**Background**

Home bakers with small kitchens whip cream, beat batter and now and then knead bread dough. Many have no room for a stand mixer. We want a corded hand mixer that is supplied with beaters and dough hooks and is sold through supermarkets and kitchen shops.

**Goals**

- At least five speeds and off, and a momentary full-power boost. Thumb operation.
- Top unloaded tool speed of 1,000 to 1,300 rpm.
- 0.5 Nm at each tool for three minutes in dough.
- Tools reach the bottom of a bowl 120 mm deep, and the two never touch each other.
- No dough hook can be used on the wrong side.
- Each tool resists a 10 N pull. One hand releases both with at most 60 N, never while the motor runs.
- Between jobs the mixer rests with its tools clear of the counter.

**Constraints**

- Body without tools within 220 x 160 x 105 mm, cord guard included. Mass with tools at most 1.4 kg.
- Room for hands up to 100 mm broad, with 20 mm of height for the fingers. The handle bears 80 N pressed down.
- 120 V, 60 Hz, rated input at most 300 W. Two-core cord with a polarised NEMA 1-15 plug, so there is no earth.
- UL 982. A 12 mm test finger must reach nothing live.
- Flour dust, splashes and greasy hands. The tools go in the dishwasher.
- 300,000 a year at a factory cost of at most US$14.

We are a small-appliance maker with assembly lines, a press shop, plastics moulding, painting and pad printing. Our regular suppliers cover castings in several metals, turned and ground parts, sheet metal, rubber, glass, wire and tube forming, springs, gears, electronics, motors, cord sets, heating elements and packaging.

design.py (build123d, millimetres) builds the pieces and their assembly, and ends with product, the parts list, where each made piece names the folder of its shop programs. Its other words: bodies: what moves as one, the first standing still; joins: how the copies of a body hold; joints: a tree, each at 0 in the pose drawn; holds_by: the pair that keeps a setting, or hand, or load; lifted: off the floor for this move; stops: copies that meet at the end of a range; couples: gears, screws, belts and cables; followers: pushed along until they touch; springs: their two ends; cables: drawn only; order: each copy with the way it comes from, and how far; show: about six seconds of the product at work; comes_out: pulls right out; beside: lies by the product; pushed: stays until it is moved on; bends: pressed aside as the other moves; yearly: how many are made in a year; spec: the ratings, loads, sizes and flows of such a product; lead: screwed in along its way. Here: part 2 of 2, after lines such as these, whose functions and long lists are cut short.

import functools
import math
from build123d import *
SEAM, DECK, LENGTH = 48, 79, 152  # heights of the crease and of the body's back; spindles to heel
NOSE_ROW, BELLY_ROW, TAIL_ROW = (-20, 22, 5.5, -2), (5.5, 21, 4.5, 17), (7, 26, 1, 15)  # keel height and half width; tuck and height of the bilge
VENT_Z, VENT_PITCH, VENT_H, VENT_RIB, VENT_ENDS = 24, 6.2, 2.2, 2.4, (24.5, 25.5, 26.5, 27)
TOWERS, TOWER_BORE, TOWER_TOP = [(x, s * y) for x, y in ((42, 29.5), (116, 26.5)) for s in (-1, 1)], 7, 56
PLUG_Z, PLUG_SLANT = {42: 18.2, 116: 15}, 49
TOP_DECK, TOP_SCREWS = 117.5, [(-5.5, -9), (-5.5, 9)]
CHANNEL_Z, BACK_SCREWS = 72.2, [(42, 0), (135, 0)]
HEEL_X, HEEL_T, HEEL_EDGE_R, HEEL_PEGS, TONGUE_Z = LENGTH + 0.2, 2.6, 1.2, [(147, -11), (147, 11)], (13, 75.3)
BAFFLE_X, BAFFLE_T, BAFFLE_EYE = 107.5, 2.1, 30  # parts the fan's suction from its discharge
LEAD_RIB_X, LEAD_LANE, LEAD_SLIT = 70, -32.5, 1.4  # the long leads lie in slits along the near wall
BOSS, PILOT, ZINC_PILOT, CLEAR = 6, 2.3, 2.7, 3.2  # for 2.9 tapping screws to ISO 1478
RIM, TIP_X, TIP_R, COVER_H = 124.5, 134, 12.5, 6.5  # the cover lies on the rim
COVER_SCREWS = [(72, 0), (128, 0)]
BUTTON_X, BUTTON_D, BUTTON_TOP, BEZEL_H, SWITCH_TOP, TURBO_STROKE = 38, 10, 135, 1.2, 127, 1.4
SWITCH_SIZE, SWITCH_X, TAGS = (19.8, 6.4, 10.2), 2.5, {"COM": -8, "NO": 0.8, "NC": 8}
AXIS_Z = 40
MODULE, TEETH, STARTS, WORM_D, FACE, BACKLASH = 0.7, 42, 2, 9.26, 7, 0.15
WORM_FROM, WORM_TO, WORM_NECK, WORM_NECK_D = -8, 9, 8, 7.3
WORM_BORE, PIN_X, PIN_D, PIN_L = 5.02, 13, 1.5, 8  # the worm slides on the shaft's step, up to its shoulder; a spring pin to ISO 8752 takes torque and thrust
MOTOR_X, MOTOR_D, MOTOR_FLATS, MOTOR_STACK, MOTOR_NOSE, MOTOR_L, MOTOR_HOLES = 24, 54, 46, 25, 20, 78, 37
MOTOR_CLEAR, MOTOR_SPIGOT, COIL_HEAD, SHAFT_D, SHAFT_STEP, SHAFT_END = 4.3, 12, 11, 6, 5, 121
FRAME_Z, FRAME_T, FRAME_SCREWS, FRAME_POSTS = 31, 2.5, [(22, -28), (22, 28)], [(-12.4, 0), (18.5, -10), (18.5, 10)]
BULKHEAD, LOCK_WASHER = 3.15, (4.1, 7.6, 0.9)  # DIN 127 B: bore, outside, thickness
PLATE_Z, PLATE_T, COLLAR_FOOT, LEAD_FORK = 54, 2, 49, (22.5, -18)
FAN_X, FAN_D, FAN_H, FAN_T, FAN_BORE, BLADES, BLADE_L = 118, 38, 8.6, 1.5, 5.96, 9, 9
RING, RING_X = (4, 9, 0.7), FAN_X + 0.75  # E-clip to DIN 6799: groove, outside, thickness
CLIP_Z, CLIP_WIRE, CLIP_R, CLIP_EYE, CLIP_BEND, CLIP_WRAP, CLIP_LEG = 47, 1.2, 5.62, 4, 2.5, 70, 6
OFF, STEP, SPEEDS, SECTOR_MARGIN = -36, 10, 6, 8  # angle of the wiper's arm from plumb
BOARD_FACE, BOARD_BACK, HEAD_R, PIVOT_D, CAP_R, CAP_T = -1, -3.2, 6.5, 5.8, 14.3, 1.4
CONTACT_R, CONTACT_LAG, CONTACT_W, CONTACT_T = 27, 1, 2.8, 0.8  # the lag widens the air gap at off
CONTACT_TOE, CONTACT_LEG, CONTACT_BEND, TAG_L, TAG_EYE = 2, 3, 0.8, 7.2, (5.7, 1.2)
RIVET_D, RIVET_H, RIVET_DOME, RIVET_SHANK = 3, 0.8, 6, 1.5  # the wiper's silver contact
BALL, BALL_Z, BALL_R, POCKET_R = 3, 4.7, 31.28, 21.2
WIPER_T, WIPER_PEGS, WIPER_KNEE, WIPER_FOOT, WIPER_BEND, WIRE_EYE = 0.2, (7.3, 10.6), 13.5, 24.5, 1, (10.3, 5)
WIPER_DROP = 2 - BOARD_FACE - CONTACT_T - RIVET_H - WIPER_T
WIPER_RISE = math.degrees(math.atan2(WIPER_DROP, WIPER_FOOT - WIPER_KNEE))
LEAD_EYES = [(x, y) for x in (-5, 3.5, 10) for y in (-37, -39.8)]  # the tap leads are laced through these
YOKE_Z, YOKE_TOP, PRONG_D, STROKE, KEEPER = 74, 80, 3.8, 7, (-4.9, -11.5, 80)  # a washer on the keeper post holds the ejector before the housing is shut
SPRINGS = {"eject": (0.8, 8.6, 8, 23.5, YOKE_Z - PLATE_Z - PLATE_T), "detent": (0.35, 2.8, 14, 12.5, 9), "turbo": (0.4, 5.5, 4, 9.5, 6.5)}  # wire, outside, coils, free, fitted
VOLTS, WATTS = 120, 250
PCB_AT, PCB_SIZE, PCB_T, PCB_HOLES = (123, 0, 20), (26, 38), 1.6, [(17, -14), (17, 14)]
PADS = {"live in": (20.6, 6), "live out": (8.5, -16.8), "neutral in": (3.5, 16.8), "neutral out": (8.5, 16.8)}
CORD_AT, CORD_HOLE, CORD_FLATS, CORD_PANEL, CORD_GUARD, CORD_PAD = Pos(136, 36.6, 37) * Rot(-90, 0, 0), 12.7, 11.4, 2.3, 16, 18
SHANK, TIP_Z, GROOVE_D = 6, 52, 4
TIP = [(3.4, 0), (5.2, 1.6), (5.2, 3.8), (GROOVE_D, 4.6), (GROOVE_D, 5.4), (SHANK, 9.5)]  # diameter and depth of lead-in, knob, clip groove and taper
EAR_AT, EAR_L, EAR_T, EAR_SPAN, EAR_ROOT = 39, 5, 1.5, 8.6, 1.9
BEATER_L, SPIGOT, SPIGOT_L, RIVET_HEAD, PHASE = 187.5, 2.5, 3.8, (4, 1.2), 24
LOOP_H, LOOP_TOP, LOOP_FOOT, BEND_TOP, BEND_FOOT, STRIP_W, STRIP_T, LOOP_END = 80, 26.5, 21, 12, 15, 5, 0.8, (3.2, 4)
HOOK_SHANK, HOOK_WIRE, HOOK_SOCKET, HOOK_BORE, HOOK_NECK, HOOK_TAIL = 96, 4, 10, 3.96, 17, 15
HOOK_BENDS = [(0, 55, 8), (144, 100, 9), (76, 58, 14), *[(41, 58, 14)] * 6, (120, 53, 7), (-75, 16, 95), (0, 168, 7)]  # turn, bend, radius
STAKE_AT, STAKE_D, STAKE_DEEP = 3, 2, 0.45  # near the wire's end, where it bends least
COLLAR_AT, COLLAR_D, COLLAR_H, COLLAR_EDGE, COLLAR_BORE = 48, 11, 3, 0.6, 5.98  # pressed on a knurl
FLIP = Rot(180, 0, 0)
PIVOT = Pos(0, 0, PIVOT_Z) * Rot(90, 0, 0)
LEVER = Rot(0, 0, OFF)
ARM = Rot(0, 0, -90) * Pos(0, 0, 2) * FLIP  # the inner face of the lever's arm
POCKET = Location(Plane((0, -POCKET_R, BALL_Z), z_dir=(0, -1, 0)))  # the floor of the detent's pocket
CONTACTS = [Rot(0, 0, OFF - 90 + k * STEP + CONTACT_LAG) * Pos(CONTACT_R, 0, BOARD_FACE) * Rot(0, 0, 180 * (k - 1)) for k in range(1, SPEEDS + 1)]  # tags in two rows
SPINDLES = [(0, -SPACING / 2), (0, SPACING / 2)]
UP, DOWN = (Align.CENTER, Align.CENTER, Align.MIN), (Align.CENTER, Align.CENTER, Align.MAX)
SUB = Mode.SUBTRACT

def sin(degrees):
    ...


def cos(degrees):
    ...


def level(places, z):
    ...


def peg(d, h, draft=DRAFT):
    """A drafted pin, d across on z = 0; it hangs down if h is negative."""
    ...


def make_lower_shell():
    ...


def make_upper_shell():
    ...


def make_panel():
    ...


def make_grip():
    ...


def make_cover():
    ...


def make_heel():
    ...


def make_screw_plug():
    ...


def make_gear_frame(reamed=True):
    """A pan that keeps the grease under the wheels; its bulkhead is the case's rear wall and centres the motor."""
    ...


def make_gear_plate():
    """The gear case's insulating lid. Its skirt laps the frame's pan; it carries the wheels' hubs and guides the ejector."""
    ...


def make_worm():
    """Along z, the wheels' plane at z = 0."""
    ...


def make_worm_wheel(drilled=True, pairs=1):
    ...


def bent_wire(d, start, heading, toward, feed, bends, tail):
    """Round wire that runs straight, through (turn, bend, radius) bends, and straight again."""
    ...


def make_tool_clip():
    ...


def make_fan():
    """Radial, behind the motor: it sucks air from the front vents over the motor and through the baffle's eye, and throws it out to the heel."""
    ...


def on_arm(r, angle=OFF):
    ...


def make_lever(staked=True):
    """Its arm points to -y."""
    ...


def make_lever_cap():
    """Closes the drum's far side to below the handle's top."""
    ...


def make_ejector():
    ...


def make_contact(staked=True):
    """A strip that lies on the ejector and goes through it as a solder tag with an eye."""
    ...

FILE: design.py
def wiper_outline(stretch=0):
    """x runs from the pivot along the arm, and in the flat the finger is longer by stretch; the live wire's tag stands out to one side."""
    (x, y), end = WIRE_EYE, CONTACT_R + 1.8 + stretch
    half = [(WIPER_KNEE - 1.5, 3), (WIPER_KNEE - 1, 2.6), (WIPER_KNEE + 1, 2.6), (WIPER_FOOT - 1, 1.5), (end, 1.5)]
    root = [(WIPER_PEGS[0] - 1.9, -3), (WIPER_PEGS[0] - 1.9, 3), (x - 1.5, 3), (x - 1.5, y + 1.5), (x + 1.5, y + 1.5), (x + 1.5, 3)]
    return root + half + [(x, -y) for x, y in reversed(half)]


def wiper_holes(stretch=0):
    return [*[(1.7, (r, 0)) for r in WIPER_PEGS], (1.1, WIRE_EYE), (RIVET_SHANK + 0.1, (CONTACT_R + stretch, 0))]

def make_wiper():
    t = WIPER_T
    with BuildPart() as wiper:
        with BuildSketch(Plane.XZ):
            knee, foot, lean = Vector(WIPER_KNEE, 0), Vector(WIPER_FOOT, WIPER_DROP), Vector(-t * math.tan(math.radians(WIPER_RISE / 2)), t)
            Polygon((0, 0), knee, foot, (30, foot.Y), (30, foot.Y + t), foot + lean, knee + lean, (0, t), align=None)
        extrude(amount=8, both=True)
        with BuildSketch():
            Polygon(*wiper_outline(), align=None)
            for d, place in wiper_holes():
                with Locations(place):
                    Circle(d / 2, mode=SUB)
        extrude(amount=4, dir=(0, 0, 1), mode=Mode.INTERSECT)
    return wiper.part


def make_turbo_button():
    low = SWITCH_TOP + TURBO_STROKE
    with BuildPart() as button:
        with Locations((0, 0, low)):
            add(peg(BUTTON_D, BUTTON_TOP - low))
            fillet(button.edges().sort_by(Axis.Z)[-1], 1.2)
            Cylinder(BUTTON_D / 2 + 1.2, 1.2, align=UP)
            add(peg(BUTTON_D - 3, SPRINGS["turbo"][4] - TURBO_STROKE), mode=SUB)
        with Locations((0, 0, BUTTON_TOP - 1)):
            add(peg(2.6, low + 1.7 - BUTTON_TOP))  # presses the plunger 0.4 past its switching point
    return button.part


def make_spring(name):
    wire, outer, _, _, fitted = SPRINGS[name]
    with BuildPart() as spring:
        Cylinder(outer / 2, fitted, align=UP)
        Cylinder(outer / 2 - wire, fitted, align=UP, mode=SUB)
    return spring.part


def make_board():
    """Carries the fuse and the suppressor: an X2 capacitor across the mains and a choke in each motor lead."""
    with BuildPart() as board:
        Box(*PCB_SIZE, PCB_T, align=(Align.MIN, Align.CENTER, Align.MIN))
        with Locations(*PCB_HOLES):
            Cylinder(CLEAR / 2, 5, mode=SUB)
        with Locations(*PADS.values()):
            Cylinder(0.8, 5, mode=SUB)
    return board.part


# Tools


def shank_profile(length):
    return [(0, 0), *[(d / 2, -depth) for d, depth in TIP], (SHANK / 2, -length)]


def shank(profile, ears):
    with BuildPart() as rod:
        with BuildSketch(Plane.XZ):
            Polygon(*profile, align=None)
        revolve()
        for pair in range(ears):  # pairs of ears, a quarter turn apart
            with Locations(Pos(0, 0, -EAR_AT) * Rot(0, 0, 90 * pair)):
                with GridLocations(2 * EAR_ROOT + 2, 0, 2, 1):
                    Box(2, SHANK, EAR_L, mode=SUB)  # the pinch's dents give the ears their metal
                Box(EAR_SPAN, EAR_T, EAR_L)
    return rod.part


def make_beater_shaft(riveted=True):
    foot, (d, h) = -BEATER_L - 2 * STRIP_T, RIVET_HEAD
    tip = [(SPIGOT / 2, foot), (d / 2, foot), (d / 3, foot - h), (0, foot - h)] if riveted else [(SPIGOT / 2, -BEATER_L - SPIGOT_L), (0, -BEATER_L - SPIGOT_L)]
    return shank([*shank_profile(BEATER_L), (SPIGOT / 2, -BEATER_L), *tip], ears=riveted)


def make_loop():
    end_w, end_l = LOOP_END
    with BuildPart() as loop:
        with BuildSketch(Plane.XZ) as side:
            Polygon((-LOOP_FOOT, 0), (LOOP_FOOT, 0), (LOOP_TOP, LOOP_H), (-LOOP_TOP, LOOP_H), align=None)
            fillet(side.vertices().group_by(Axis.Y)[-1], BEND_TOP)
            fillet(side.vertices().group_by(Axis.Y)[0], BEND_FOOT)
            offset(amount=-STRIP_T, mode=SUB)
        extrude(amount=STRIP_W / 2, both=True)
        Cylinder(SPIGOT / 2 + 0.05, 4, mode=SUB)
        with BuildSketch(Plane.XY.offset(LOOP_H)):  # the ends narrow and meet the shaft
            Circle(SHANK / 2)
            x = math.sqrt(SHANK**2 - end_w**2) / 2
            for s in (1, -1):
                Polygon(*[(-x - end_l, s * STRIP_W / 2), (-x, s * end_w / 2), (x, s * end_w / 2), (x + end_l, s * STRIP_W / 2)][::s], align=None)
        extrude(amount=-2, mode=SUB)
    return loop.part


def make_hook_shank(staked=True, pairs=1):
    floor = HOOK_SOCKET - HOOK_SHANK
    with BuildPart() as rod:
        add(shank([*shank_profile(HOOK_SHANK), (HOOK_BORE / 2, -HOOK_SHANK), (HOOK_BORE / 2, floor), (0, floor)], ears=pairs * staked))
        if staked:  # the socket's wall is staked into the wire's cross hole
            for side in (90, -90):
                with Locations(Pos(0, 0, floor - STAKE_AT) * Rot(side, 0, 0)):
                    with Locations((0, 0, HOOK_WIRE / 2 - STAKE_DEEP)):
                        Cylinder(STAKE_D / 2 - 0.03, 1, align=UP)
                    with Locations((0, 0, SHANK / 2 - STAKE_DEEP)):
                        Cylinder(STAKE_D / 2 - 0.1, 1, align=UP, mode=SUB)
    return rod.part


def hook_path(hand):
    return (0, 0, HOOK_SOCKET - HOOK_SHANK), (0, 0, -1), (1, 0, 0), HOOK_SOCKET + HOOK_NECK, [(hand * turn, angle, r) for turn, angle, r in HOOK_BENDS], HOOK_TAIL


def make_hook(hand):
    with BuildPart() as hook:
        add(bent_wire(HOOK_WIRE, *hook_path(hand)))
        with Locations((0, 0, HOOK_SOCKET - HOOK_SHANK - STAKE_AT)):
            Cylinder(STAKE_D / 2, SHANK, rotation=(90, 0, 0), mode=SUB)
    return hook.part


def make_collar():
    with BuildPart() as collar:
        Cylinder(COLLAR_D / 2, COLLAR_H, align=DOWN)
        fillet(collar.edges().filter_by(GeomType.CIRCLE), COLLAR_EDGE)
        Cylinder(COLLAR_BORE / 2, 10, mode=SUB)
    return collar.part


# Bought parts


def make_screw(d, length, head, high, point):
    with BuildPart() as screw:
        with BuildSketch(Plane.XZ):
            Polygon((0, -length), (d / 2 - point / 2, -length), (d / 2, point - length), (d / 2, 0), (head / 2, 0), (head / 2, 1.4), (head / 3, high), (0, high), align=None)
        revolve()
        with Locations((0, 0, high)), PolarLocations(0, 2, angular_range=180):
            Box(head / 2, 0.6, 2, mode=SUB)
    return screw.part


def make_ring(bore, outside, thickness, gap=0):
    """A washer, or with a gap toward +x a lock washer, an E-clip or a spring pin."""
    with BuildPart() as ring:
        Cylinder(outside / 2, thickness, align=UP)
        Cylinder(bore / 2, thickness, align=UP, mode=SUB)
        if gap:
            Box(outside, gap, thickness, align=(Align.MIN, Align.CENTER, Align.MIN), mode=SUB)
    return ring.part


def make_motor_bridges():
    """The mounting face is z = 0 and the shaft points to +z."""
    rear = MOTOR_L - MOTOR_NOSE - MOTOR_STACK
    with BuildPart() as bridges:
        with Locations((0, 0, -2.5), (0, 0, 2.5 - MOTOR_L)):
            Box(MOTOR_FLATS, 16, 5)
        with GridLocations(MOTOR_HOLES, 0, 2, 1):
            Box(9, 16, MOTOR_NOSE, align=DOWN)
            with Locations((0, 0, -MOTOR_L)):
                Box(9, 16, rear, align=UP)
        with Locations((0, 0, -4), (0, 0, -MOTOR_L - 2)):
            Cylinder(8, 8)  # bearing seats
        Cylinder(MOTOR_SPIGOT / 2 - 0.01, BULKHEAD - 0.2, align=UP)  # centres the motor in the gear frame
        with Locations((0, 0, -MOTOR_L)):
            Box(16, 48, 5, align=UP)
            with GridLocations(0, 35, 1, 2):
                Box(11, 15, 19, align=UP)  # brush holders
        with GridLocations(MOTOR_HOLES, 0, 2, 1):
            Cylinder(2, 20, mode=SUB)
        Cylinder(SHAFT_D / 2 + 0.05, 3 * MOTOR_L, mode=SUB)
    return bridges.part


def make_motor_coils():
    with BuildPart() as coils:
        with BuildSketch(Plane.XY.offset(COIL_HEAD - MOTOR_NOSE)):
            Circle(22.5)
            Circle(16.5, mode=SUB)
            Rectangle(MOTOR_D, 18, mode=SUB)
        extrude(amount=-MOTOR_STACK - 2 * COIL_HEAD)
        with Locations((0, 0, -MOTOR_NOSE)):
            Box(21, MOTOR_D, MOTOR_STACK, align=DOWN, mode=SUB)  # the poles go through
    return coils.part


def make_motor_stator():
    with BuildPart() as stator:
        with BuildSketch(Plane.XY.offset(-MOTOR_NOSE)):
            Circle(MOTOR_D / 2)
            Rectangle(MOTOR_FLATS, MOTOR_D, mode=Mode.INTERSECT)
            Circle(14.5, mode=SUB)
        extrude(amount=-MOTOR_STACK)
        add(make_motor_coils(), mode=SUB)
    return stator.part

def make_motor_rotor():
    with BuildPart() as rotor:
        with Locations((0, 0, MOTOR_X - SHAFT_END)):
            Cylinder(SHAFT_D / 2, SHAFT_END - WORM_TO - WORM_NECK, align=UP)
            Cylinder(SHAFT_STEP / 2, SHAFT_END - WORM_FROM, align=UP)
            with Locations((SHAFT_D / 2, 0, 0)):
                Box(1, 4, SHAFT_END - FAN_X + FAN_H, align=UP, mode=SUB)  # flat for the fan
        with Locations((0, 0, MOTOR_X - RING_X - 0.02)):
            Cylinder(SHAFT_D, RING[2] + 0.04, align=UP, mode=SUB)
            Cylinder(RING[0] / 2, RING[2] + 0.04, align=UP)  # groove for its ring
        with Locations((0, 0, MOTOR_X - PIN_X)):
            Cylinder(PIN_D / 2, PIN_L, rotation=(0, 90, 0), mode=SUB)
        with Locations((0, 0, -MOTOR_NOSE - MOTOR_STACK / 2)):
            Cylinder(14, MOTOR_STACK)
            Cylinder(12, MOTOR_STACK + 14)  # winding heads
        with Locations((0, 0, 14 - MOTOR_L)):
            Cylinder(9, 16)  # commutator
    return rotor.part


def make_rivet():
    """Silver contact rivet as set in the wiper; its head seats on z = 0."""
    with BuildPart() as rivet:
        Cylinder(RIVET_D / 2, RIVET_H, align=UP)
        with Locations((0, 0, RIVET_H - RIVET_DOME)):
            Sphere(RIVET_DOME, rotation=(90, 0, 0), mode=Mode.INTERSECT)
        Cylinder(RIVET_SHANK / 2 + 0.05, WIPER_T, align=DOWN)
        with Locations((0, 0, -WIPER_T)):
            Cylinder(1.15, 0.55, align=DOWN)
    return rivet.part


def make_switch_case():
    """20 x 10 x 6.4 microswitch; z = 0 is its top, with the plunger on the axis."""
    with BuildPart() as case:
        with Locations((SWITCH_X, 0, 0)):
            Box(*SWITCH_SIZE, align=DOWN)
            with level([(-4.75, 0), (4.75, 0)], 2.9 - SWITCH_SIZE[2]):
                Cylinder(2.35 / 2, 8, rotation=(90, 0, 0), mode=SUB)
        Cylinder(1.05, 2.3, align=DOWN, mode=SUB)
    return case.part


def make_switch_tags():
    with BuildPart() as tags:
        with level([(SWITCH_X + x, 0) for x in TAGS.values()], -SWITCH_SIZE[2]):
            Box(0.5, 3.2, 6.4, align=DOWN)
    return tags.part


def make_switch_plunger():
    with BuildPart() as plunger:
        with Locations((0, 0, 1.6)):
            Cylinder(1, 2.8, align=DOWN)
    return plunger.part


def make_cord_grip():
    """Strain relief bushing for SPT-2 cord; its head bears on z = 0."""
    with BuildPart() as bushing:
        with BuildSketch(Plane.XZ):
            Polygon((0, 0), (CORD_HOLE / 2 - 0.1, 0), (CORD_HOLE / 2 - 0.1, -2.5), (CORD_HOLE / 2 + 0.5, -2.5), (CORD_HOLE / 2 - 0.9, -9.9), (0, -9.9), align=None)
        revolve()
        Box(20, CORD_FLATS - 0.2, 30, mode=Mode.INTERSECT)
        with BuildSketch():
            Circle(7.85)
            Rectangle(16, 13.8, mode=Mode.INTERSECT)
        extrude(amount=3)
        add(peg(10.5, CORD_GUARD, 3))
        with BuildSketch():
            SlotOverall(7.2, 3.8)
        extrude(amount=CORD_GUARD, both=True, mode=SUB)
    return bushing.part


def make_mains_plug():
    """NEMA 1-15P: blades 12.7 apart, the neutral one wider."""
    with BuildPart() as plug:
        for z, w, d in ((0, 23, 14), (6, 23, 14), (20, 14, 8.6), (35, 9.5, 5.6)):
            with BuildSketch(Plane.XY.offset(z)):
                RectangleRounded(w, d, d * 0.3)
        loft(ruled=True)
        for x, wide in ((-6.35, 7.94), (6.35, 6.35)):
            with Locations((x, 0, 0)):
                Box(1.52, wide, 16.7, align=DOWN)
    return plug.part


HEEL_EDGE = (HEEL_X + HEEL_T - HEEL_EDGE_R, TAIL_ROW[0] + HEEL_EDGE_R)
LOOP_Z = TIP_Z - BEATER_L - 2 * STRIP_T
FLAT = LOOP_FOOT - BEND_FOOT * math.tan(math.atan2(LOOP_H, LOOP_TOP - LOOP_FOOT) / 2)
REACHES = [(HEEL_EDGE[0] - (FLAT + BEND_FOOT * sin(a)) * cos(PHASE) - STRIP_W / 2 * sin(PHASE), HEEL_EDGE[1] - LOOP_Z - BEND_FOOT * (1 - cos(a))) for a in range(90)]
TILT = max(math.degrees(math.atan2(z, x) - math.asin(HEEL_EDGE_R / math.hypot(x, z))) for x, z in REACHES)
POSE = Rot(0, 0, 90) * Pos(0, 0, HEEL_EDGE[0] * sin(TILT) - HEEL_EDGE[1] * cos(TILT) + HEEL_EDGE_R) * Rot(0, TILT, 0)
MOTOR = POSE * Location(Plane((MOTOR_X, 0, AXIS_Z), (0, 1, 0), (-1, 0, 0)))
SWITCH = POSE * PIVOT
WHEELS = [POSE * Pos(x, y) * Rot(0, 0, PHASE) for x, y in SPINDLES]
HOOKS = [Pos(x, y, z) * Rot(0, 0, yaw) * Rot(-90 - pitch, 0, 0) * Rot(0, 0, roll) for x, y, z, yaw, pitch, roll in ((54, 166, 2.9, 9, 3.35, 212), (98, 163, 2.9, 9.5, 3.35, 169))]
PLUG = Pos(-98, 245, 7) * Rot(0, 0, 25) * Rot(90, 0, 0)

if __name__ == "__main__":
    long_screw, short_screw, motor_screw = make_screw(2.9, 9.5, 5.5, 2.4, 2.3), make_screw(2.9, 6.5, 5.5, 2.4, 2.3), make_screw(4, 10, 8, 3.1, 0.5)
    plug, clip, contact, spring = make_screw_plug(), make_tool_clip(), make_contact(), make_spring("eject")
    shaft, loop, lock_washer = make_beater_shaft(), make_loop(), make_ring(*LOCK_WASHER, gap=0.3)
    assembly = Compound(children=[
        POSE * make_lower_shell(),  # Lower shell-1
        POSE * make_upper_shell(),  # Upper shell-1
        POSE * make_panel(),  # Front panel-1
        POSE * make_grip(),  # Grip-1
        POSE * make_cover(),  # Handle cover-1
        POSE * make_heel(),  # Heel plate-1
        *[POSE * Pos(x, y, PLUG_Z[x]) * Rot(0, 0, math.copysign(90, y)) * plug for x, y in TOWERS],  # Screw plug
        *[POSE * Pos(x, y, TOWER_TOP - 1.8) * FLIP * long_screw for x, y in TOWERS],  # Shell screw
        *[POSE * Pos(x, y, CHANNEL_Z - 2.2) * FLIP * long_screw for x, y in BACK_SCREWS],  # Grip screw
        *[POSE * Pos(x, y, TOP_DECK) * FLIP * long_screw for x, y in TOP_SCREWS],  # Cover screw
        *[POSE * Pos(x, y, RIM) * long_screw for x, y in COVER_SCREWS],  # Cover screw
        POSE * make_gear_frame(),  # Gear frame-1
        *[POSE * Pos(x, y, FRAME_Z + FRAME_T) * long_screw for x, y in FRAME_SCREWS],  # Frame screw
        POSE * make_gear_plate(),  # Gear plate-1
        *[POSE * Pos(x, y, PLATE_Z + PLATE_T) * long_screw for x, y in FRAME_POSTS],  # Plate screw
        MOTOR * make_motor_bridges(),  # Motor bridges-1
        MOTOR * make_motor_stator(),  # Motor stator-1
        MOTOR * make_motor_coils(),  # Motor coils-1
        MOTOR * make_motor_rotor(),  # Motor rotor-1
        *[MOTOR * Pos(s * MOTOR_HOLES / 2, 0, BULKHEAD) * lock_washer for s in (-1, 1)],  # Lock washer
        *[MOTOR * Pos(s * MOTOR_HOLES / 2, 0, BULKHEAD + LOCK_WASHER[2]) * motor_screw for s in (-1, 1)],  # Motor screw
        MOTOR * Pos(0, 0, MOTOR_X) * FLIP * make_worm(),  # Worm-1
        MOTOR * Pos(-PIN_L / 2, 0, MOTOR_X - PIN_X) * Rot(0, 90, 0) * make_ring(0.9, PIN_D, PIN_L, gap=0.1),  # Worm pin-1
        MOTOR * Pos(0, 0, MOTOR_X - FAN_X) * make_fan(),  # Fan-1
        MOTOR * Pos(0, 0, MOTOR_X - RING_X) * make_ring(*RING, gap=3.35),  # Fan ring-1
        WHEELS[0] * make_worm_wheel(),  # Worm wheel-1
        WHEELS[1] * make_worm_wheel(pairs=2),  # Cross wheel-1
        *[place * Pos(0, 0, CLIP_Z) * clip for place in WHEELS],  # Tool clip
        *[place * Pos(0, 0, TIP_Z) * shaft for place in WHEELS],  # Beater shaft
        *[place * Pos(0, 0, LOOP_Z + k * STRIP_T) * Rot(0, 0, 90 * k) * loop for place in WHEELS for k in (0, 1)],  # Beater loop
        SWITCH * make_ejector(),  # Ejector-1
        *[POSE * Pos(x, y, PLATE_Z + PLATE_T) * spring for x, y in SPINDLES],  # Ejector spring
        POSE * Pos(KEEPER) * make_ring(3.2, 9, 0.8),  # Keeper washer-1
        POSE * Pos(KEEPER) * Pos(0, 0, 0.8) * short_screw,  # Keeper screw-1
        *[SWITCH * place * contact for place in CONTACTS],  # Contact
        SWITCH * LEVER * make_lever(),  # Speed lever-1
        SWITCH * LEVER * make_lever_cap(),  # Lever cap-1
        SWITCH * LEVER * ARM * make_wiper(),  # Wiper-1
        SWITCH * LEVER * ARM * Pos(CONTACT_R, 0, WIPER_DROP + WIPER_T) * make_rivet(),  # Wiper contact-1
        SWITCH * Pos(*on_arm(BALL_R), BALL_Z) * Sphere(BALL / 2),  # Detent ball-1
        SWITCH * LEVER * POCKET * make_spring("detent"),  # Detent spring-1
        SWITCH * Pos(0, 0, 1.1) * make_ring(3.2, 7, 0.5),  # Pivot washer-1
        SWITCH * Pos(0, 0, 1.6) * short_screw,  # Pivot screw-1
        POSE * Pos(BUTTON_X, 0, 0) * make_turbo_button(),  # Turbo button-1
        POSE * Pos(BUTTON_X, 0, SWITCH_TOP) * make_spring("turbo"),  # Turbo spring-1
        POSE * Pos(BUTTON_X, 0, SWITCH_TOP) * make_switch_case(),  # Turbo switch-1
        POSE * Pos(BUTTON_X, 0, SWITCH_TOP) * make_switch_tags(),  # Turbo switch terminals-1
        POSE * Pos(BUTTON_X, 0, SWITCH_TOP) * make_switch_plunger(),  # Turbo switch plunger-1
        POSE * Pos(PCB_AT) * make_board(),  # Filter board-1
        *[POSE * Pos(PCB_AT) * Pos(x, y, PCB_T) * long_screw for x, y in PCB_HOLES],  # Board screw
        POSE * CORD_AT * make_cord_grip(),  # Strain relief bushing-1
        PLUG * make_mains_plug(),  # Mains plug-1
        HOOKS[0] * make_hook_shank(),  # Hook shank-1
        HOOKS[1] * make_hook_shank(pairs=2),  # Cross shank-1
        HOOKS[0] * make_hook(1),  # Right hook-1
        HOOKS[1] * make_hook(-1),  # Left hook-1
        HOOKS[0] * Pos(0, 0, -COLLAR_AT) * make_collar(),  # Hook collar-1
    ])


def at(x, y, z, frame=POSE):
    return list((frame * Pos(x, y, z)).position)


def way(x, y, z, frame=POSE):
    return list(Vector(at(x, y, z, frame)) - frame.position)


def copies(name, count):
    return [f"{name}-{k + 1}" for k in range(count)]


def made(folder, material, finish, **more):
    return {"folder": folder, "material": material, "finish": finish, **more}


def lead(colour, *stops, body="frame", held=0):
    """An insulated wire through these places; the first few are held on a moving body."""
    points = [Vector(stop) for stop in stops]
    ways = [(points[min(k + 1, len(points) - 1)] - points[max(k - 1, 0)]).normalized() for k in range(len(points))]
    return {"d": 1.4, "finish": f"{colour} plastic", "through": [[body if k < held else "frame", at(*p), way(*w)] for k, (p, w) in enumerate(zip(points, ways))]}


def to_pad(name):
    return [(PCB_AT[0] + PADS[name][0], PADS[name][1], PCB_AT[2] + PCB_T + z) for z in (8, 0)]


def to_coil(angle):
    return [(MOTOR_X + MOTOR_NOSE - COIL_HEAD - back, r * sin(angle), AXIS_Z + r * cos(angle)) for back, r in ((6, 23), (0, 19.5))]


def from_tag(tag, lane):
    x, z = BUTTON_X + SWITCH_X + TAGS[tag], 116.5 + 1.5 * lane
    return [(x, -0.5, SWITCH_TOP - 13), (x, -5, 115.5), (x - 4, -8.5, z + 1), (24, -12, z), (13 - 1.6 * lane, -13.5, 104), (16 - 1.6 * lane, -14, 86), *through_fork(lane + 1)]


def through_fork(lane):
    x, y = LEAD_FORK
    return [(x + dx, y, PLATE_Z + PLATE_T + 2.7 + 1.5 * lane) for dx in (-3, 3)]


def along_wall(lane):
    z = SEAM - 5.7 + 1.5 * lane
    return [(36, -21, 60 + 1.5 * lane), (52, -24.5, 55 + 1.5 * lane), *[(x, LEAD_LANE, z) for x in (LEAD_RIB_X - 4, LEAD_RIB_X + 4, BAFFLE_X - 4, 121)], (128, -24, z)]


def from_contact(k):
    """From the tag's eye down the ejector's back, and through its own hole to the front."""
    x, y = LEAD_EYES[k]
    tag = [at(CONTACT_LEG, 0, -depth, PIVOT * CONTACTS[k]) for depth in (TAG_EYE[0], TAG_L + 1.5)]
    return [*tag, *[at(x, y, z, PIVOT) for z in (BOARD_BACK - 2.5, BOARD_FACE + 2)], (x + 4, -4 - k / 2, 83.5), (18, -5 + 1.6 * k, 77)]


WHITE, GREY, STEEL = "#f1f1ee plastic", "#4a4a4e plastic", "polished stainless steel"
MOTOR_NAME = "universal motor 120 V, 250 W, 24000 rpm clockwise, 54 x 25 stator, spigot 12, shaft 6 with a step of 5 and cross hole in front, flat and groove behind, field with six taps and a turbo section, thermal fuse"
MICROSWITCH = "changeover microswitch 19.8 x 10.2 x 6.4, 5 A 250 V, solder tags"
UPWARD, REARWARD, NEAR, FAR = way(0, 0, 1), way(1, 0, 0), way(0, -1, 0), way(0, 1, 0)
DOWNWARD, FORWARD = way(0, 0, -1), way(-1, 0, 0)
RATIO = STARTS / TEETH
TOP_SPEED = SPEEDS * STEP
WHEEL_NAMES = {1: "Worm wheel-1", 2: "Cross wheel-1"}  # by spindle

product = {
    "name": "Hand mixer",
    "yearly": 300000,
    "pieces": {
        "Lower shell": made("lower_shell", "ABS V0", WHITE),
        "Upper shell": made("upper_shell", "ABS V0", WHITE),
        "Front panel": made("front_panel", "ABS V0", WHITE),
        "Grip": made("grip", "ABS V0", GREY),
        "Handle cover": made("handle_cover", "ABS V0", WHITE),
        "Heel plate": made("heel_plate", "ABS V0", GREY),
        "Screw plug": made("screw_plug", "TPE", WHITE),
        "Gear frame": made("gear_frame", "zinc", "zinc"),
        "Gear plate": made("gear_plate", "PA6-GF30 V0", "#d8cfb4 plastic"),
        "Worm": made("worm", "steel C45", "steel"),
        "Worm wheel": made("worm_wheel", "acetal (POM)", "#e6e0cc plastic"),
        "Cross wheel": made("cross_wheel", "acetal (POM)", "#7f9fc0 plastic"),  # blue, so that the two don't change places
        "Tool clip": made("tool_clip", "stainless spring steel 301", "stainless steel", flexible=True),
        "Fan": made("fan", "PA6-GF30 V0", "#d8cfb4 plastic"),
        "Ejector": made("ejector", "PBT-GF30 V0", "#e8e8e0 plastic"),
        "Ejector spring": made("ejector_spring", "spring steel", "steel"),
        "Contact": made("contact", "brass C260", "silver", set=True),
        "Speed lever": made("speed_lever", "PBT-GF30 V0", GREY, set=True),
        "Lever cap": made("lever_cap", "PBT-GF30 V0", GREY),
        "Wiper": made("wiper", "phosphor bronze", "bronze", flexible=True),
        "Detent spring": made("detent_spring", "spring steel", "steel"),
        "Turbo button": made("turbo_button", "ABS V0", GREY),
        "Turbo spring": made("turbo_spring", "spring steel", "steel"),
        "Filter board": made("filter_board", "FR4", "green"),
        "Beater shaft": made("beater_shaft", "stainless steel 304", STEEL, set=True),  # only the rivet is set after fitting; the ears are pinched before, and the polish follows rivet and weld
        "Beater loop": made("beater_loop", "stainless steel 304", STEEL),
        "Hook shank": made("hook_shank", "stainless steel 304", STEEL, set=True),
        "Cross shank": made("cross_shank", "stainless steel 304", STEEL, set=True),
        "Right hook": made("right_hook", "stainless steel 304", STEEL),
        "Left hook": made("left_hook", "stainless steel 304", STEEL),
        "Hook collar": made("hook_collar", "stainless steel 304", STEEL),
        **{f"{use} screw": {"bought": "TAPPING 2.9x9.5"} for use in ("Shell", "Grip", "Cover", "Frame", "Plate", "Board")},
        **{f"{use} screw": {"bought": "TAPPING 2.9x6.5"} for use in ("Keeper", "Pivot")},
        "Motor screw": {"bought": "ISO7045 M4x10"},
        "Lock washer": {"bought": "spring lock washer M4, DIN 127 B, 4.1 x 7.6 x 0.9", "material": "zinc steel", "finish": "zinc steel", "grams": 0.2},
        "Worm pin": {"bought": "slotted spring pin 1.5 x 8, ISO 8752", "material": "spring steel", "finish": "blackened steel", "grams": 0.07},
        "Fan ring": {"bought": "DIN6799 4"},
        "Pivot washer": {"bought": "ISO7089 M3"},
        "Keeper washer": {"bought": "large or penny washer ISO7093 M3, 9 x 0.8, zinc steel", "material": "zinc steel", "finish": "zinc steel", "grams": 0.35},
        "Wiper contact": {"bought": "bimetal contact rivet, domed silver-tin-oxide face 3 x 0.8 for motor loads to 2.5 A, copper shank 1.5, drawn as set", "material": "copper", "finish": "silver", "grams": 0.07},
        "Detent ball": {"bought": "BALL 3"},
        "Motor bridges": {"bought": MOTOR_NAME, "material": "aluminium", "finish": "aluminium", "grams": 72,
                          "threads": [{"male": False, "d": 4, "pitch": 0.7, "from": [x, 0, 0], "to": [x, 0, -10]} for x in (-MOTOR_HOLES / 2, MOTOR_HOLES / 2)]},
        "Motor stator": {"bought": MOTOR_NAME, "material": "silicon steel", "finish": "grey steel", "grams": 200},
        "Motor coils": {"bought": MOTOR_NAME, "material": "copper", "finish": "copper", "grams": 85},
        "Motor rotor": {"bought": MOTOR_NAME, "material": "steel", "finish": "steel", "grams": 195},
        "Turbo switch": {"bought": MICROSWITCH, "material": "pbt", "finish": "black plastic", "grams": 1.3},
        "Turbo switch terminals": {"bought": MICROSWITCH, "material": "brass", "finish": "silver-plated", "grams": 0.3},
        "Turbo switch plunger": {"bought": MICROSWITCH, "material": "pbt", "finish": "red plastic", "grams": 0.02},
        "Strain relief bushing": {"bought": "strain relief bushing with flexible cord guard, hole 12.7 x 11.4, flat cord 7.2 x 3.8", "material": "pa6", "finish": WHITE, "grams": 2},
        "Mains plug": {"bought": "polarised NEMA 1-15 plug moulded on 1.2 m of two-core cord SPT-2, 125 V 10 A", "material": "pvc", "finish": WHITE, "grams": 12},
    },
    "bodies": {
        "frame": ["Lower shell-1"],
        "rotor": ["Motor rotor-1", "Worm-1", "Worm pin-1", "Fan-1", "Fan ring-1"],
        **{f"wheel {n}": [WHEEL_NAMES[n], f"Tool clip-{n}"] for n in (1, 2)},
        **{f"beater {n}": [f"Beater shaft-{n}", f"Beater loop-{2 * n - 1}", f"Beater loop-{2 * n}"] for n in (1, 2)},
        "ejector": ["Ejector-1", *copies("Contact", SPEEDS), "Pivot washer-1", "Pivot screw-1"],
        "lever": ["Speed lever-1", "Lever cap-1", "Wiper-1", "Wiper contact-1"],
        "ball": ["Detent ball-1"],
        "button": ["Turbo button-1"],
        "plunger": ["Turbo switch plunger-1"],
    },
    "joins": [
        *[[plug, "Lower shell-1", "press"] for plug in copies("Screw plug", 4)],
        *[["Worm pin-1", piece, "press"] for piece in ("Worm-1", "Motor rotor-1")],
        ["Fan-1", "Motor rotor-1", "press"],
        ["Fan ring-1", "Motor rotor-1", "snap"],
        ["Strain relief bushing-1", "Lower shell-1", "snap"],
        *[[f"Tool clip-{n}", WHEEL_NAMES[n], "snap"] for n in (1, 2)],
        *[[contact, "Ejector-1", "stake"] for contact in copies("Contact", SPEEDS)],
        ["Speed lever-1", "Wiper-1", "stake"],
        ["Wiper contact-1", "Wiper-1", "stake"],
        ["Lever cap-1", "Speed lever-1", "weld"],  # ultrasonically, in the drum's rebate
        *[[f"Beater shaft-{(k + 1) // 2}", f"Beater loop-{k}", how] for k in (1, 2, 3, 4) for how in ("stake", "weld")],  # riveted at the tip, resistance-welded at the top
        *[[rod, hook, how] for rod, hook in (("Hook shank-1", "Right hook-1"), ("Cross shank-1", "Left hook-1")) for how in ("press", "stake")],
        ["Hook collar-1", "Hook shank-1", "press"],
    ],

    "joints": [
        {"name": "motor", "type": "hinge", "on": "frame", "moves": "rotor", "at": at(0, 0, AXIS_Z), "axis": REARWARD},
        *[{"name": f"spindle {n}", "type": "hinge", "on": "frame", "moves": f"wheel {n}", "at": at(x, y, AXIS_Z), "axis": UPWARD} for n, (x, y) in enumerate(SPINDLES, 1)],
        *[{"name": f"tool {n}", "type": "slide", "on": f"wheel {n}", "moves": f"beater {n}", "at": at(x, y, AXIS_Z), "axis": DOWNWARD, "range": [0, TIP_Z], "comes_out": True, "lifted": True,
           "holds_by": [f"Tool clip-{n}", f"Beater shaft-{n}"]} for n, (x, y) in enumerate(SPINDLES, 1)],
        {"name": "eject", "type": "slide", "on": "frame", "moves": "ejector", "at": at(0, 0, YOKE_Z), "axis": DOWNWARD, "range": [0, STROKE], "lifted": True},  # only at off: at any speed the lever's lug lands on the grip's rib
        {"name": "speed", "type": "hinge", "on": "ejector", "moves": "lever", "at": at(0, 0, 0, SWITCH), "axis": NEAR, "range": [0, TOP_SPEED], "holds_by": ["Detent ball-1", "Ejector-1"]},
        {"name": "detent", "type": "slide", "on": "lever", "moves": "ball", "at": at(*on_arm(BALL_R), BALL_Z, SWITCH), "axis": way(0, 1, 0, SWITCH * LEVER), "range": [0, 1.6]},
        {"name": "turbo", "type": "slide", "on": "frame", "moves": "button", "at": at(BUTTON_X, 0, BUTTON_TOP), "axis": DOWNWARD, "range": [0, TURBO_STROKE]},
        {"name": "plunger", "type": "slide", "on": "frame", "moves": "plunger", "at": at(BUTTON_X, 0, SWITCH_TOP), "axis": DOWNWARD, "range": [0, 1]},
    ],
    "stops": [
        {"joint": "eject", "at": 0, "between": ["Ejector-1", "Upper shell-1"]},
        {"joint": "eject", "at": STROKE, "between": ["Ejector-1", "Gear plate-1"]},
        *[{"joint": "speed", "at": end, "between": ["Speed lever-1", "Ejector-1"]} for end in (0, TOP_SPEED)],
        {"joint": "turbo", "at": 0, "between": ["Turbo button-1", "Handle cover-1"]},
        {"joint": "turbo", "at": TURBO_STROKE, "between": ["Turbo button-1", "Turbo switch-1"]},
    ],
    "couples": [{"follows": f"spindle {n}", "drive": "motor", "ratio": s * RATIO, "between": [WHEEL_NAMES[n], "Worm-1"]} for n, s in ((1, 1), (2, -1))],
    "followers": [
        {"joint": "detent", "between": ["Detent ball-1", "Ejector-1"], "toward": -1},
        {"joint": "plunger", "between": ["Turbo switch plunger-1", "Turbo button-1"], "toward": -1},
        *[{"joint": f"tool {n}", "between": [f"Beater shaft-{n}", "Ejector-1"], "pushed": True} for n in (1, 2)],
    ],
    "bends": [[f"Tool clip-{n}", f"Beater shaft-{n}"] for n in (1, 2)],
    "springs": [
        *[{"copy": f"Ejector spring-{n}", "from": ["frame", at(x, y, PLATE_Z + PLATE_T)], "to": ["ejector", at(x, y, YOKE_Z)]} for n, (x, y) in enumerate(SPINDLES, 1)],
        {"copy": "Detent spring-1", "from": ["lever", at(*on_arm(POCKET_R), BALL_Z, SWITCH)], "to": ["ball", at(*on_arm(POCKET_R + SPRINGS["detent"][4]), BALL_Z, SWITCH)]},
        {"copy": "Turbo spring-1", "from": ["frame", at(BUTTON_X, 0, SWITCH_TOP)], "to": ["button", at(BUTTON_X, 0, SWITCH_TOP + SPRINGS["turbo"][4])]},
    ],
    "cables": [  # cord and its two cores; live to the wiper; six field taps; turbo section; neutral back to the board
        {"d": 4.5, "finish": "white rubber", "through": [["frame", at(0, 0, -9.9, POSE * CORD_AT), way(0, 0, 1, POSE * CORD_AT)], ["frame", at(0, 0, CORD_GUARD, POSE * CORD_AT), way(0, 0, 1, POSE * CORD_AT)],
                                                         ["frame", at(0, -4.5, 70, PLUG), way(0, 0, -1, PLUG)], ["frame", at(0, 0, 35, PLUG), way(0, 0, -1, PLUG)]]},
        *[lead(colour, at(x, 0, -9.9, CORD_AT), at(x, 0, -15, CORD_AT), *to_pad(pad)) for colour, x, pad in (("black", 1.7, "live in"), ("white", -1.7, "neutral in"))],
        lead("black", *[at(*WIRE_EYE, z, PIVOT * LEVER * ARM) for z in (WIPER_T, -4)], (-9, -11, 108), (-5, -13, 95), (7, -14, 80), *through_fork(0), *along_wall(0), *to_pad("live out"), body="lever", held=2),
        *[lead(colour, *from_contact(k), *to_coil(12 * k - 16), body="ejector", held=4) for k, colour in enumerate(("brown", "red", "orange", "yellow", "blue", "grey"))],
        lead("red", *from_tag("NO", 1), *to_coil(-36)),
        lead("blue", *from_tag("NC", 2), *to_coil(-52)),
        lead("white", *from_tag("COM", 0), *along_wall(1), (131, 8, 46), *to_pad("neutral out")),
    ],
    "beside": ["Hook shank-1", "Cross shank-1", "Right hook-1", "Left hook-1", "Hook collar-1"],  # in use the hooks take the beaters' places, the collared one in spindle 1
    "order": [  # the wheels go in with their timing bars in line, the case is packed with food-grade grease, and the leads are soldered before the top goes on
        *[{"group": f"beater {n}", "steps": [
            {"put": [f"Beater loop-{2 * n - 1}"]},
            {"put": [f"Beater loop-{2 * n}"], "from": way(0, 1, 0, WHEELS[0]), "travel": 40},
            {"put": [f"Beater shaft-{n}"], "from": UPWARD, "travel": 90}]} for n in (1, 2)],
        *[{"group": f"wheel {n}", "steps": [{"put": [WHEEL_NAMES[n]]}, {"put": [f"Tool clip-{n}"], "from": way(0, 1, 0, WHEELS[0]), "travel": 16}]} for n in (1, 2)],
        {"group": "motor", "steps": [
            {"put": ["Motor bridges-1", "Motor stator-1", "Motor coils-1", "Motor rotor-1"]},
            {"put": ["Worm-1"], "from": FORWARD, "travel": 50},
            {"put": ["Worm pin-1"], "from": NEAR, "travel": 10}]},
        {"group": "drive", "steps": [
            {"put": ["Gear frame-1"]},
            {"put": ["@motor"], "from": REARWARD, "travel": 60},
            {"put": copies("Lock washer", 2), "from": FORWARD, "travel": 6},
            {"put": copies("Motor screw", 2), "from": FORWARD, "travel": 12},
            {"put": ["Fan-1"], "from": REARWARD, "travel": 14},
            {"put": ["Fan ring-1"], "from": NEAR, "travel": 10},
            *[{"put": [f"@wheel {n}"], "from": UPWARD, "travel": 52, "lead": 1500, "at": at(x, y, AXIS_Z)} for n, (x, y) in enumerate(SPINDLES, 1)],
            {"put": ["Gear plate-1"], "from": UPWARD, "travel": 25},
            {"put": copies("Plate screw", 3), "from": UPWARD, "travel": 12}]},
        {"group": "wiper", "steps": [{"put": ["Wiper-1"]}, {"put": ["Wiper contact-1"], "from": FAR, "travel": 4}]},
        {"group": "lever", "steps": [
            {"put": ["Speed lever-1"]},
            {"put": ["@wiper"], "from": FAR, "travel": 10},
            {"put": ["Lever cap-1"], "from": FAR, "travel": 6},
            {"put": ["Detent spring-1"], "from": way(0, -1, 0, SWITCH * LEVER), "travel": 12},
            {"put": ["Detent ball-1"], "from": way(0, -1, 0, SWITCH * LEVER), "travel": 6}]},
        {"group": "speed switch", "steps": [
            {"put": ["Ejector-1"]},
            {"put": copies("Contact", SPEEDS), "from": NEAR, "travel": 10},
            {"put": ["@lever"], "from": NEAR, "travel": 12},
            {"put": ["Pivot washer-1"], "from": NEAR, "travel": 8},
            {"put": ["Pivot screw-1"], "from": NEAR, "travel": 10}]},
        {"group": "turbo switch", "steps": [{"put": ["Turbo switch-1", "Turbo switch terminals-1", "Turbo switch plunger-1"]}]},
        {"group": "top", "steps": [
            {"put": ["Upper shell-1"]},
            {"put": ["Grip-1"], "from": REARWARD, "travel": 155},
            {"put": copies("Grip screw", 2), "from": DOWNWARD, "travel": 12},
            {"put": ["@turbo switch"], "from": UPWARD, "travel": 25},
            {"put": ["Turbo spring-1"], "from": UPWARD, "travel": 10},
            {"put": ["Turbo button-1"], "from": UPWARD, "travel": 10},
            {"put": ["Handle cover-1"], "from": UPWARD, "travel": 18},
            {"put": ["Cover screw-1", "Cover screw-2"], "from": DOWNWARD, "travel": 12},
            {"put": ["Cover screw-3", "Cover screw-4"], "from": UPWARD, "travel": 18}]},
        {"put": ["Lower shell-1"]},
        {"put": ["@drive"], "from": UPWARD, "travel": 60},
        {"put": copies("Frame screw", 2), "from": UPWARD, "travel": 12},
        {"put": ["Heel plate-1"], "from": UPWARD, "travel": 50},
        {"put": ["Filter board-1"], "path": [way(0, 0, 42), way(-12, 0, 12), way(0, 0, 20)]},
        {"put": copies("Board screw", 2), "from": UPWARD, "travel": 12},
        {"put": ["Strain relief bushing-1"], "from": FAR, "travel": 16},
        {"put": ["Mains plug-1"], "from": [0, 0, 1], "travel": 10},  # comes on its cord, with the bushing
        {"put": copies("Ejector spring", 2), "from": UPWARD, "travel": 15},
        {"put": ["@speed switch"], "from": UPWARD, "travel": 30},
        {"put": ["Keeper washer-1"], "from": UPWARD, "travel": 10},
        {"put": ["Keeper screw-1"], "from": UPWARD, "travel": 10},
        {"put": ["Front panel-1"], "from": UPWARD, "travel": 20},
        {"put": ["@top"], "from": UPWARD, "travel": 105},
        {"put": copies("Shell screw", 4), "from": DOWNWARD, "travel": 55},
        {"put": copies("Screw plug", 4), "from": DOWNWARD, "travel": 14},
        {"put": ["@beater 1", "@beater 2"], "from": DOWNWARD, "travel": 55},
        {"group": "right hook", "steps": [
            {"put": ["Right hook-1"]},
            {"put": ["Hook shank-1"], "from": way(0, 0, 1, HOOKS[0]), "travel": 14},
            {"put": ["Hook collar-1"], "from": way(0, 0, 1, HOOKS[0]), "travel": 55}]},
        {"group": "left hook", "steps": [{"put": ["Left hook-1"]}, {"put": ["Cross shank-1"], "from": way(0, 0, 1, HOOKS[1]), "travel": 14}]},
        {"put": ["@right hook", "@left hook"], "from": [1, 0, 0], "travel": 30},
    ],
    "show": [
        *[{"move": {"speed": k * STEP, "motor": 20 * k * (k + 1) / RATIO}, "seconds": 0.6, "steady": True} for k in range(1, SPEEDS + 1)],
        {"move": {"turbo": TURBO_STROKE, "motor": 1440 / RATIO}, "seconds": 1.2, "steady": True},
        {"move": {"turbo": 0, "speed": 0, "motor": 1800 / RATIO}, "seconds": 1.2},
    ],
    "spec": {"volts": VOLTS, "watts": WATTS, "grams": 1200,
             "flows": [{"of": "air", "bar": 0.002, "in": at(-34, 8, VENT_Z + 2 * VENT_PITCH), "out": at(LENGTH - 1, 11, AXIS_Z + 5), "bore": 2}],  # cooling, from the front vents to the heel
             "work": [{"drive": "eject", "by": "finger", "out": "tool 1", "travel": 6, "newtons": 30}],  # both tools go at once, 15 N each
             "loads": [*[{"joint": f"spindle {n}", "newton_metres": 0.6} for n in (1, 2)], {"joint": "eject", "newtons": 60},
                       {"on": "Handle cover-1", "newtons": 100, "way": DOWNWARD, "at": at(90, 0, RIM + COVER_H)}]},
}
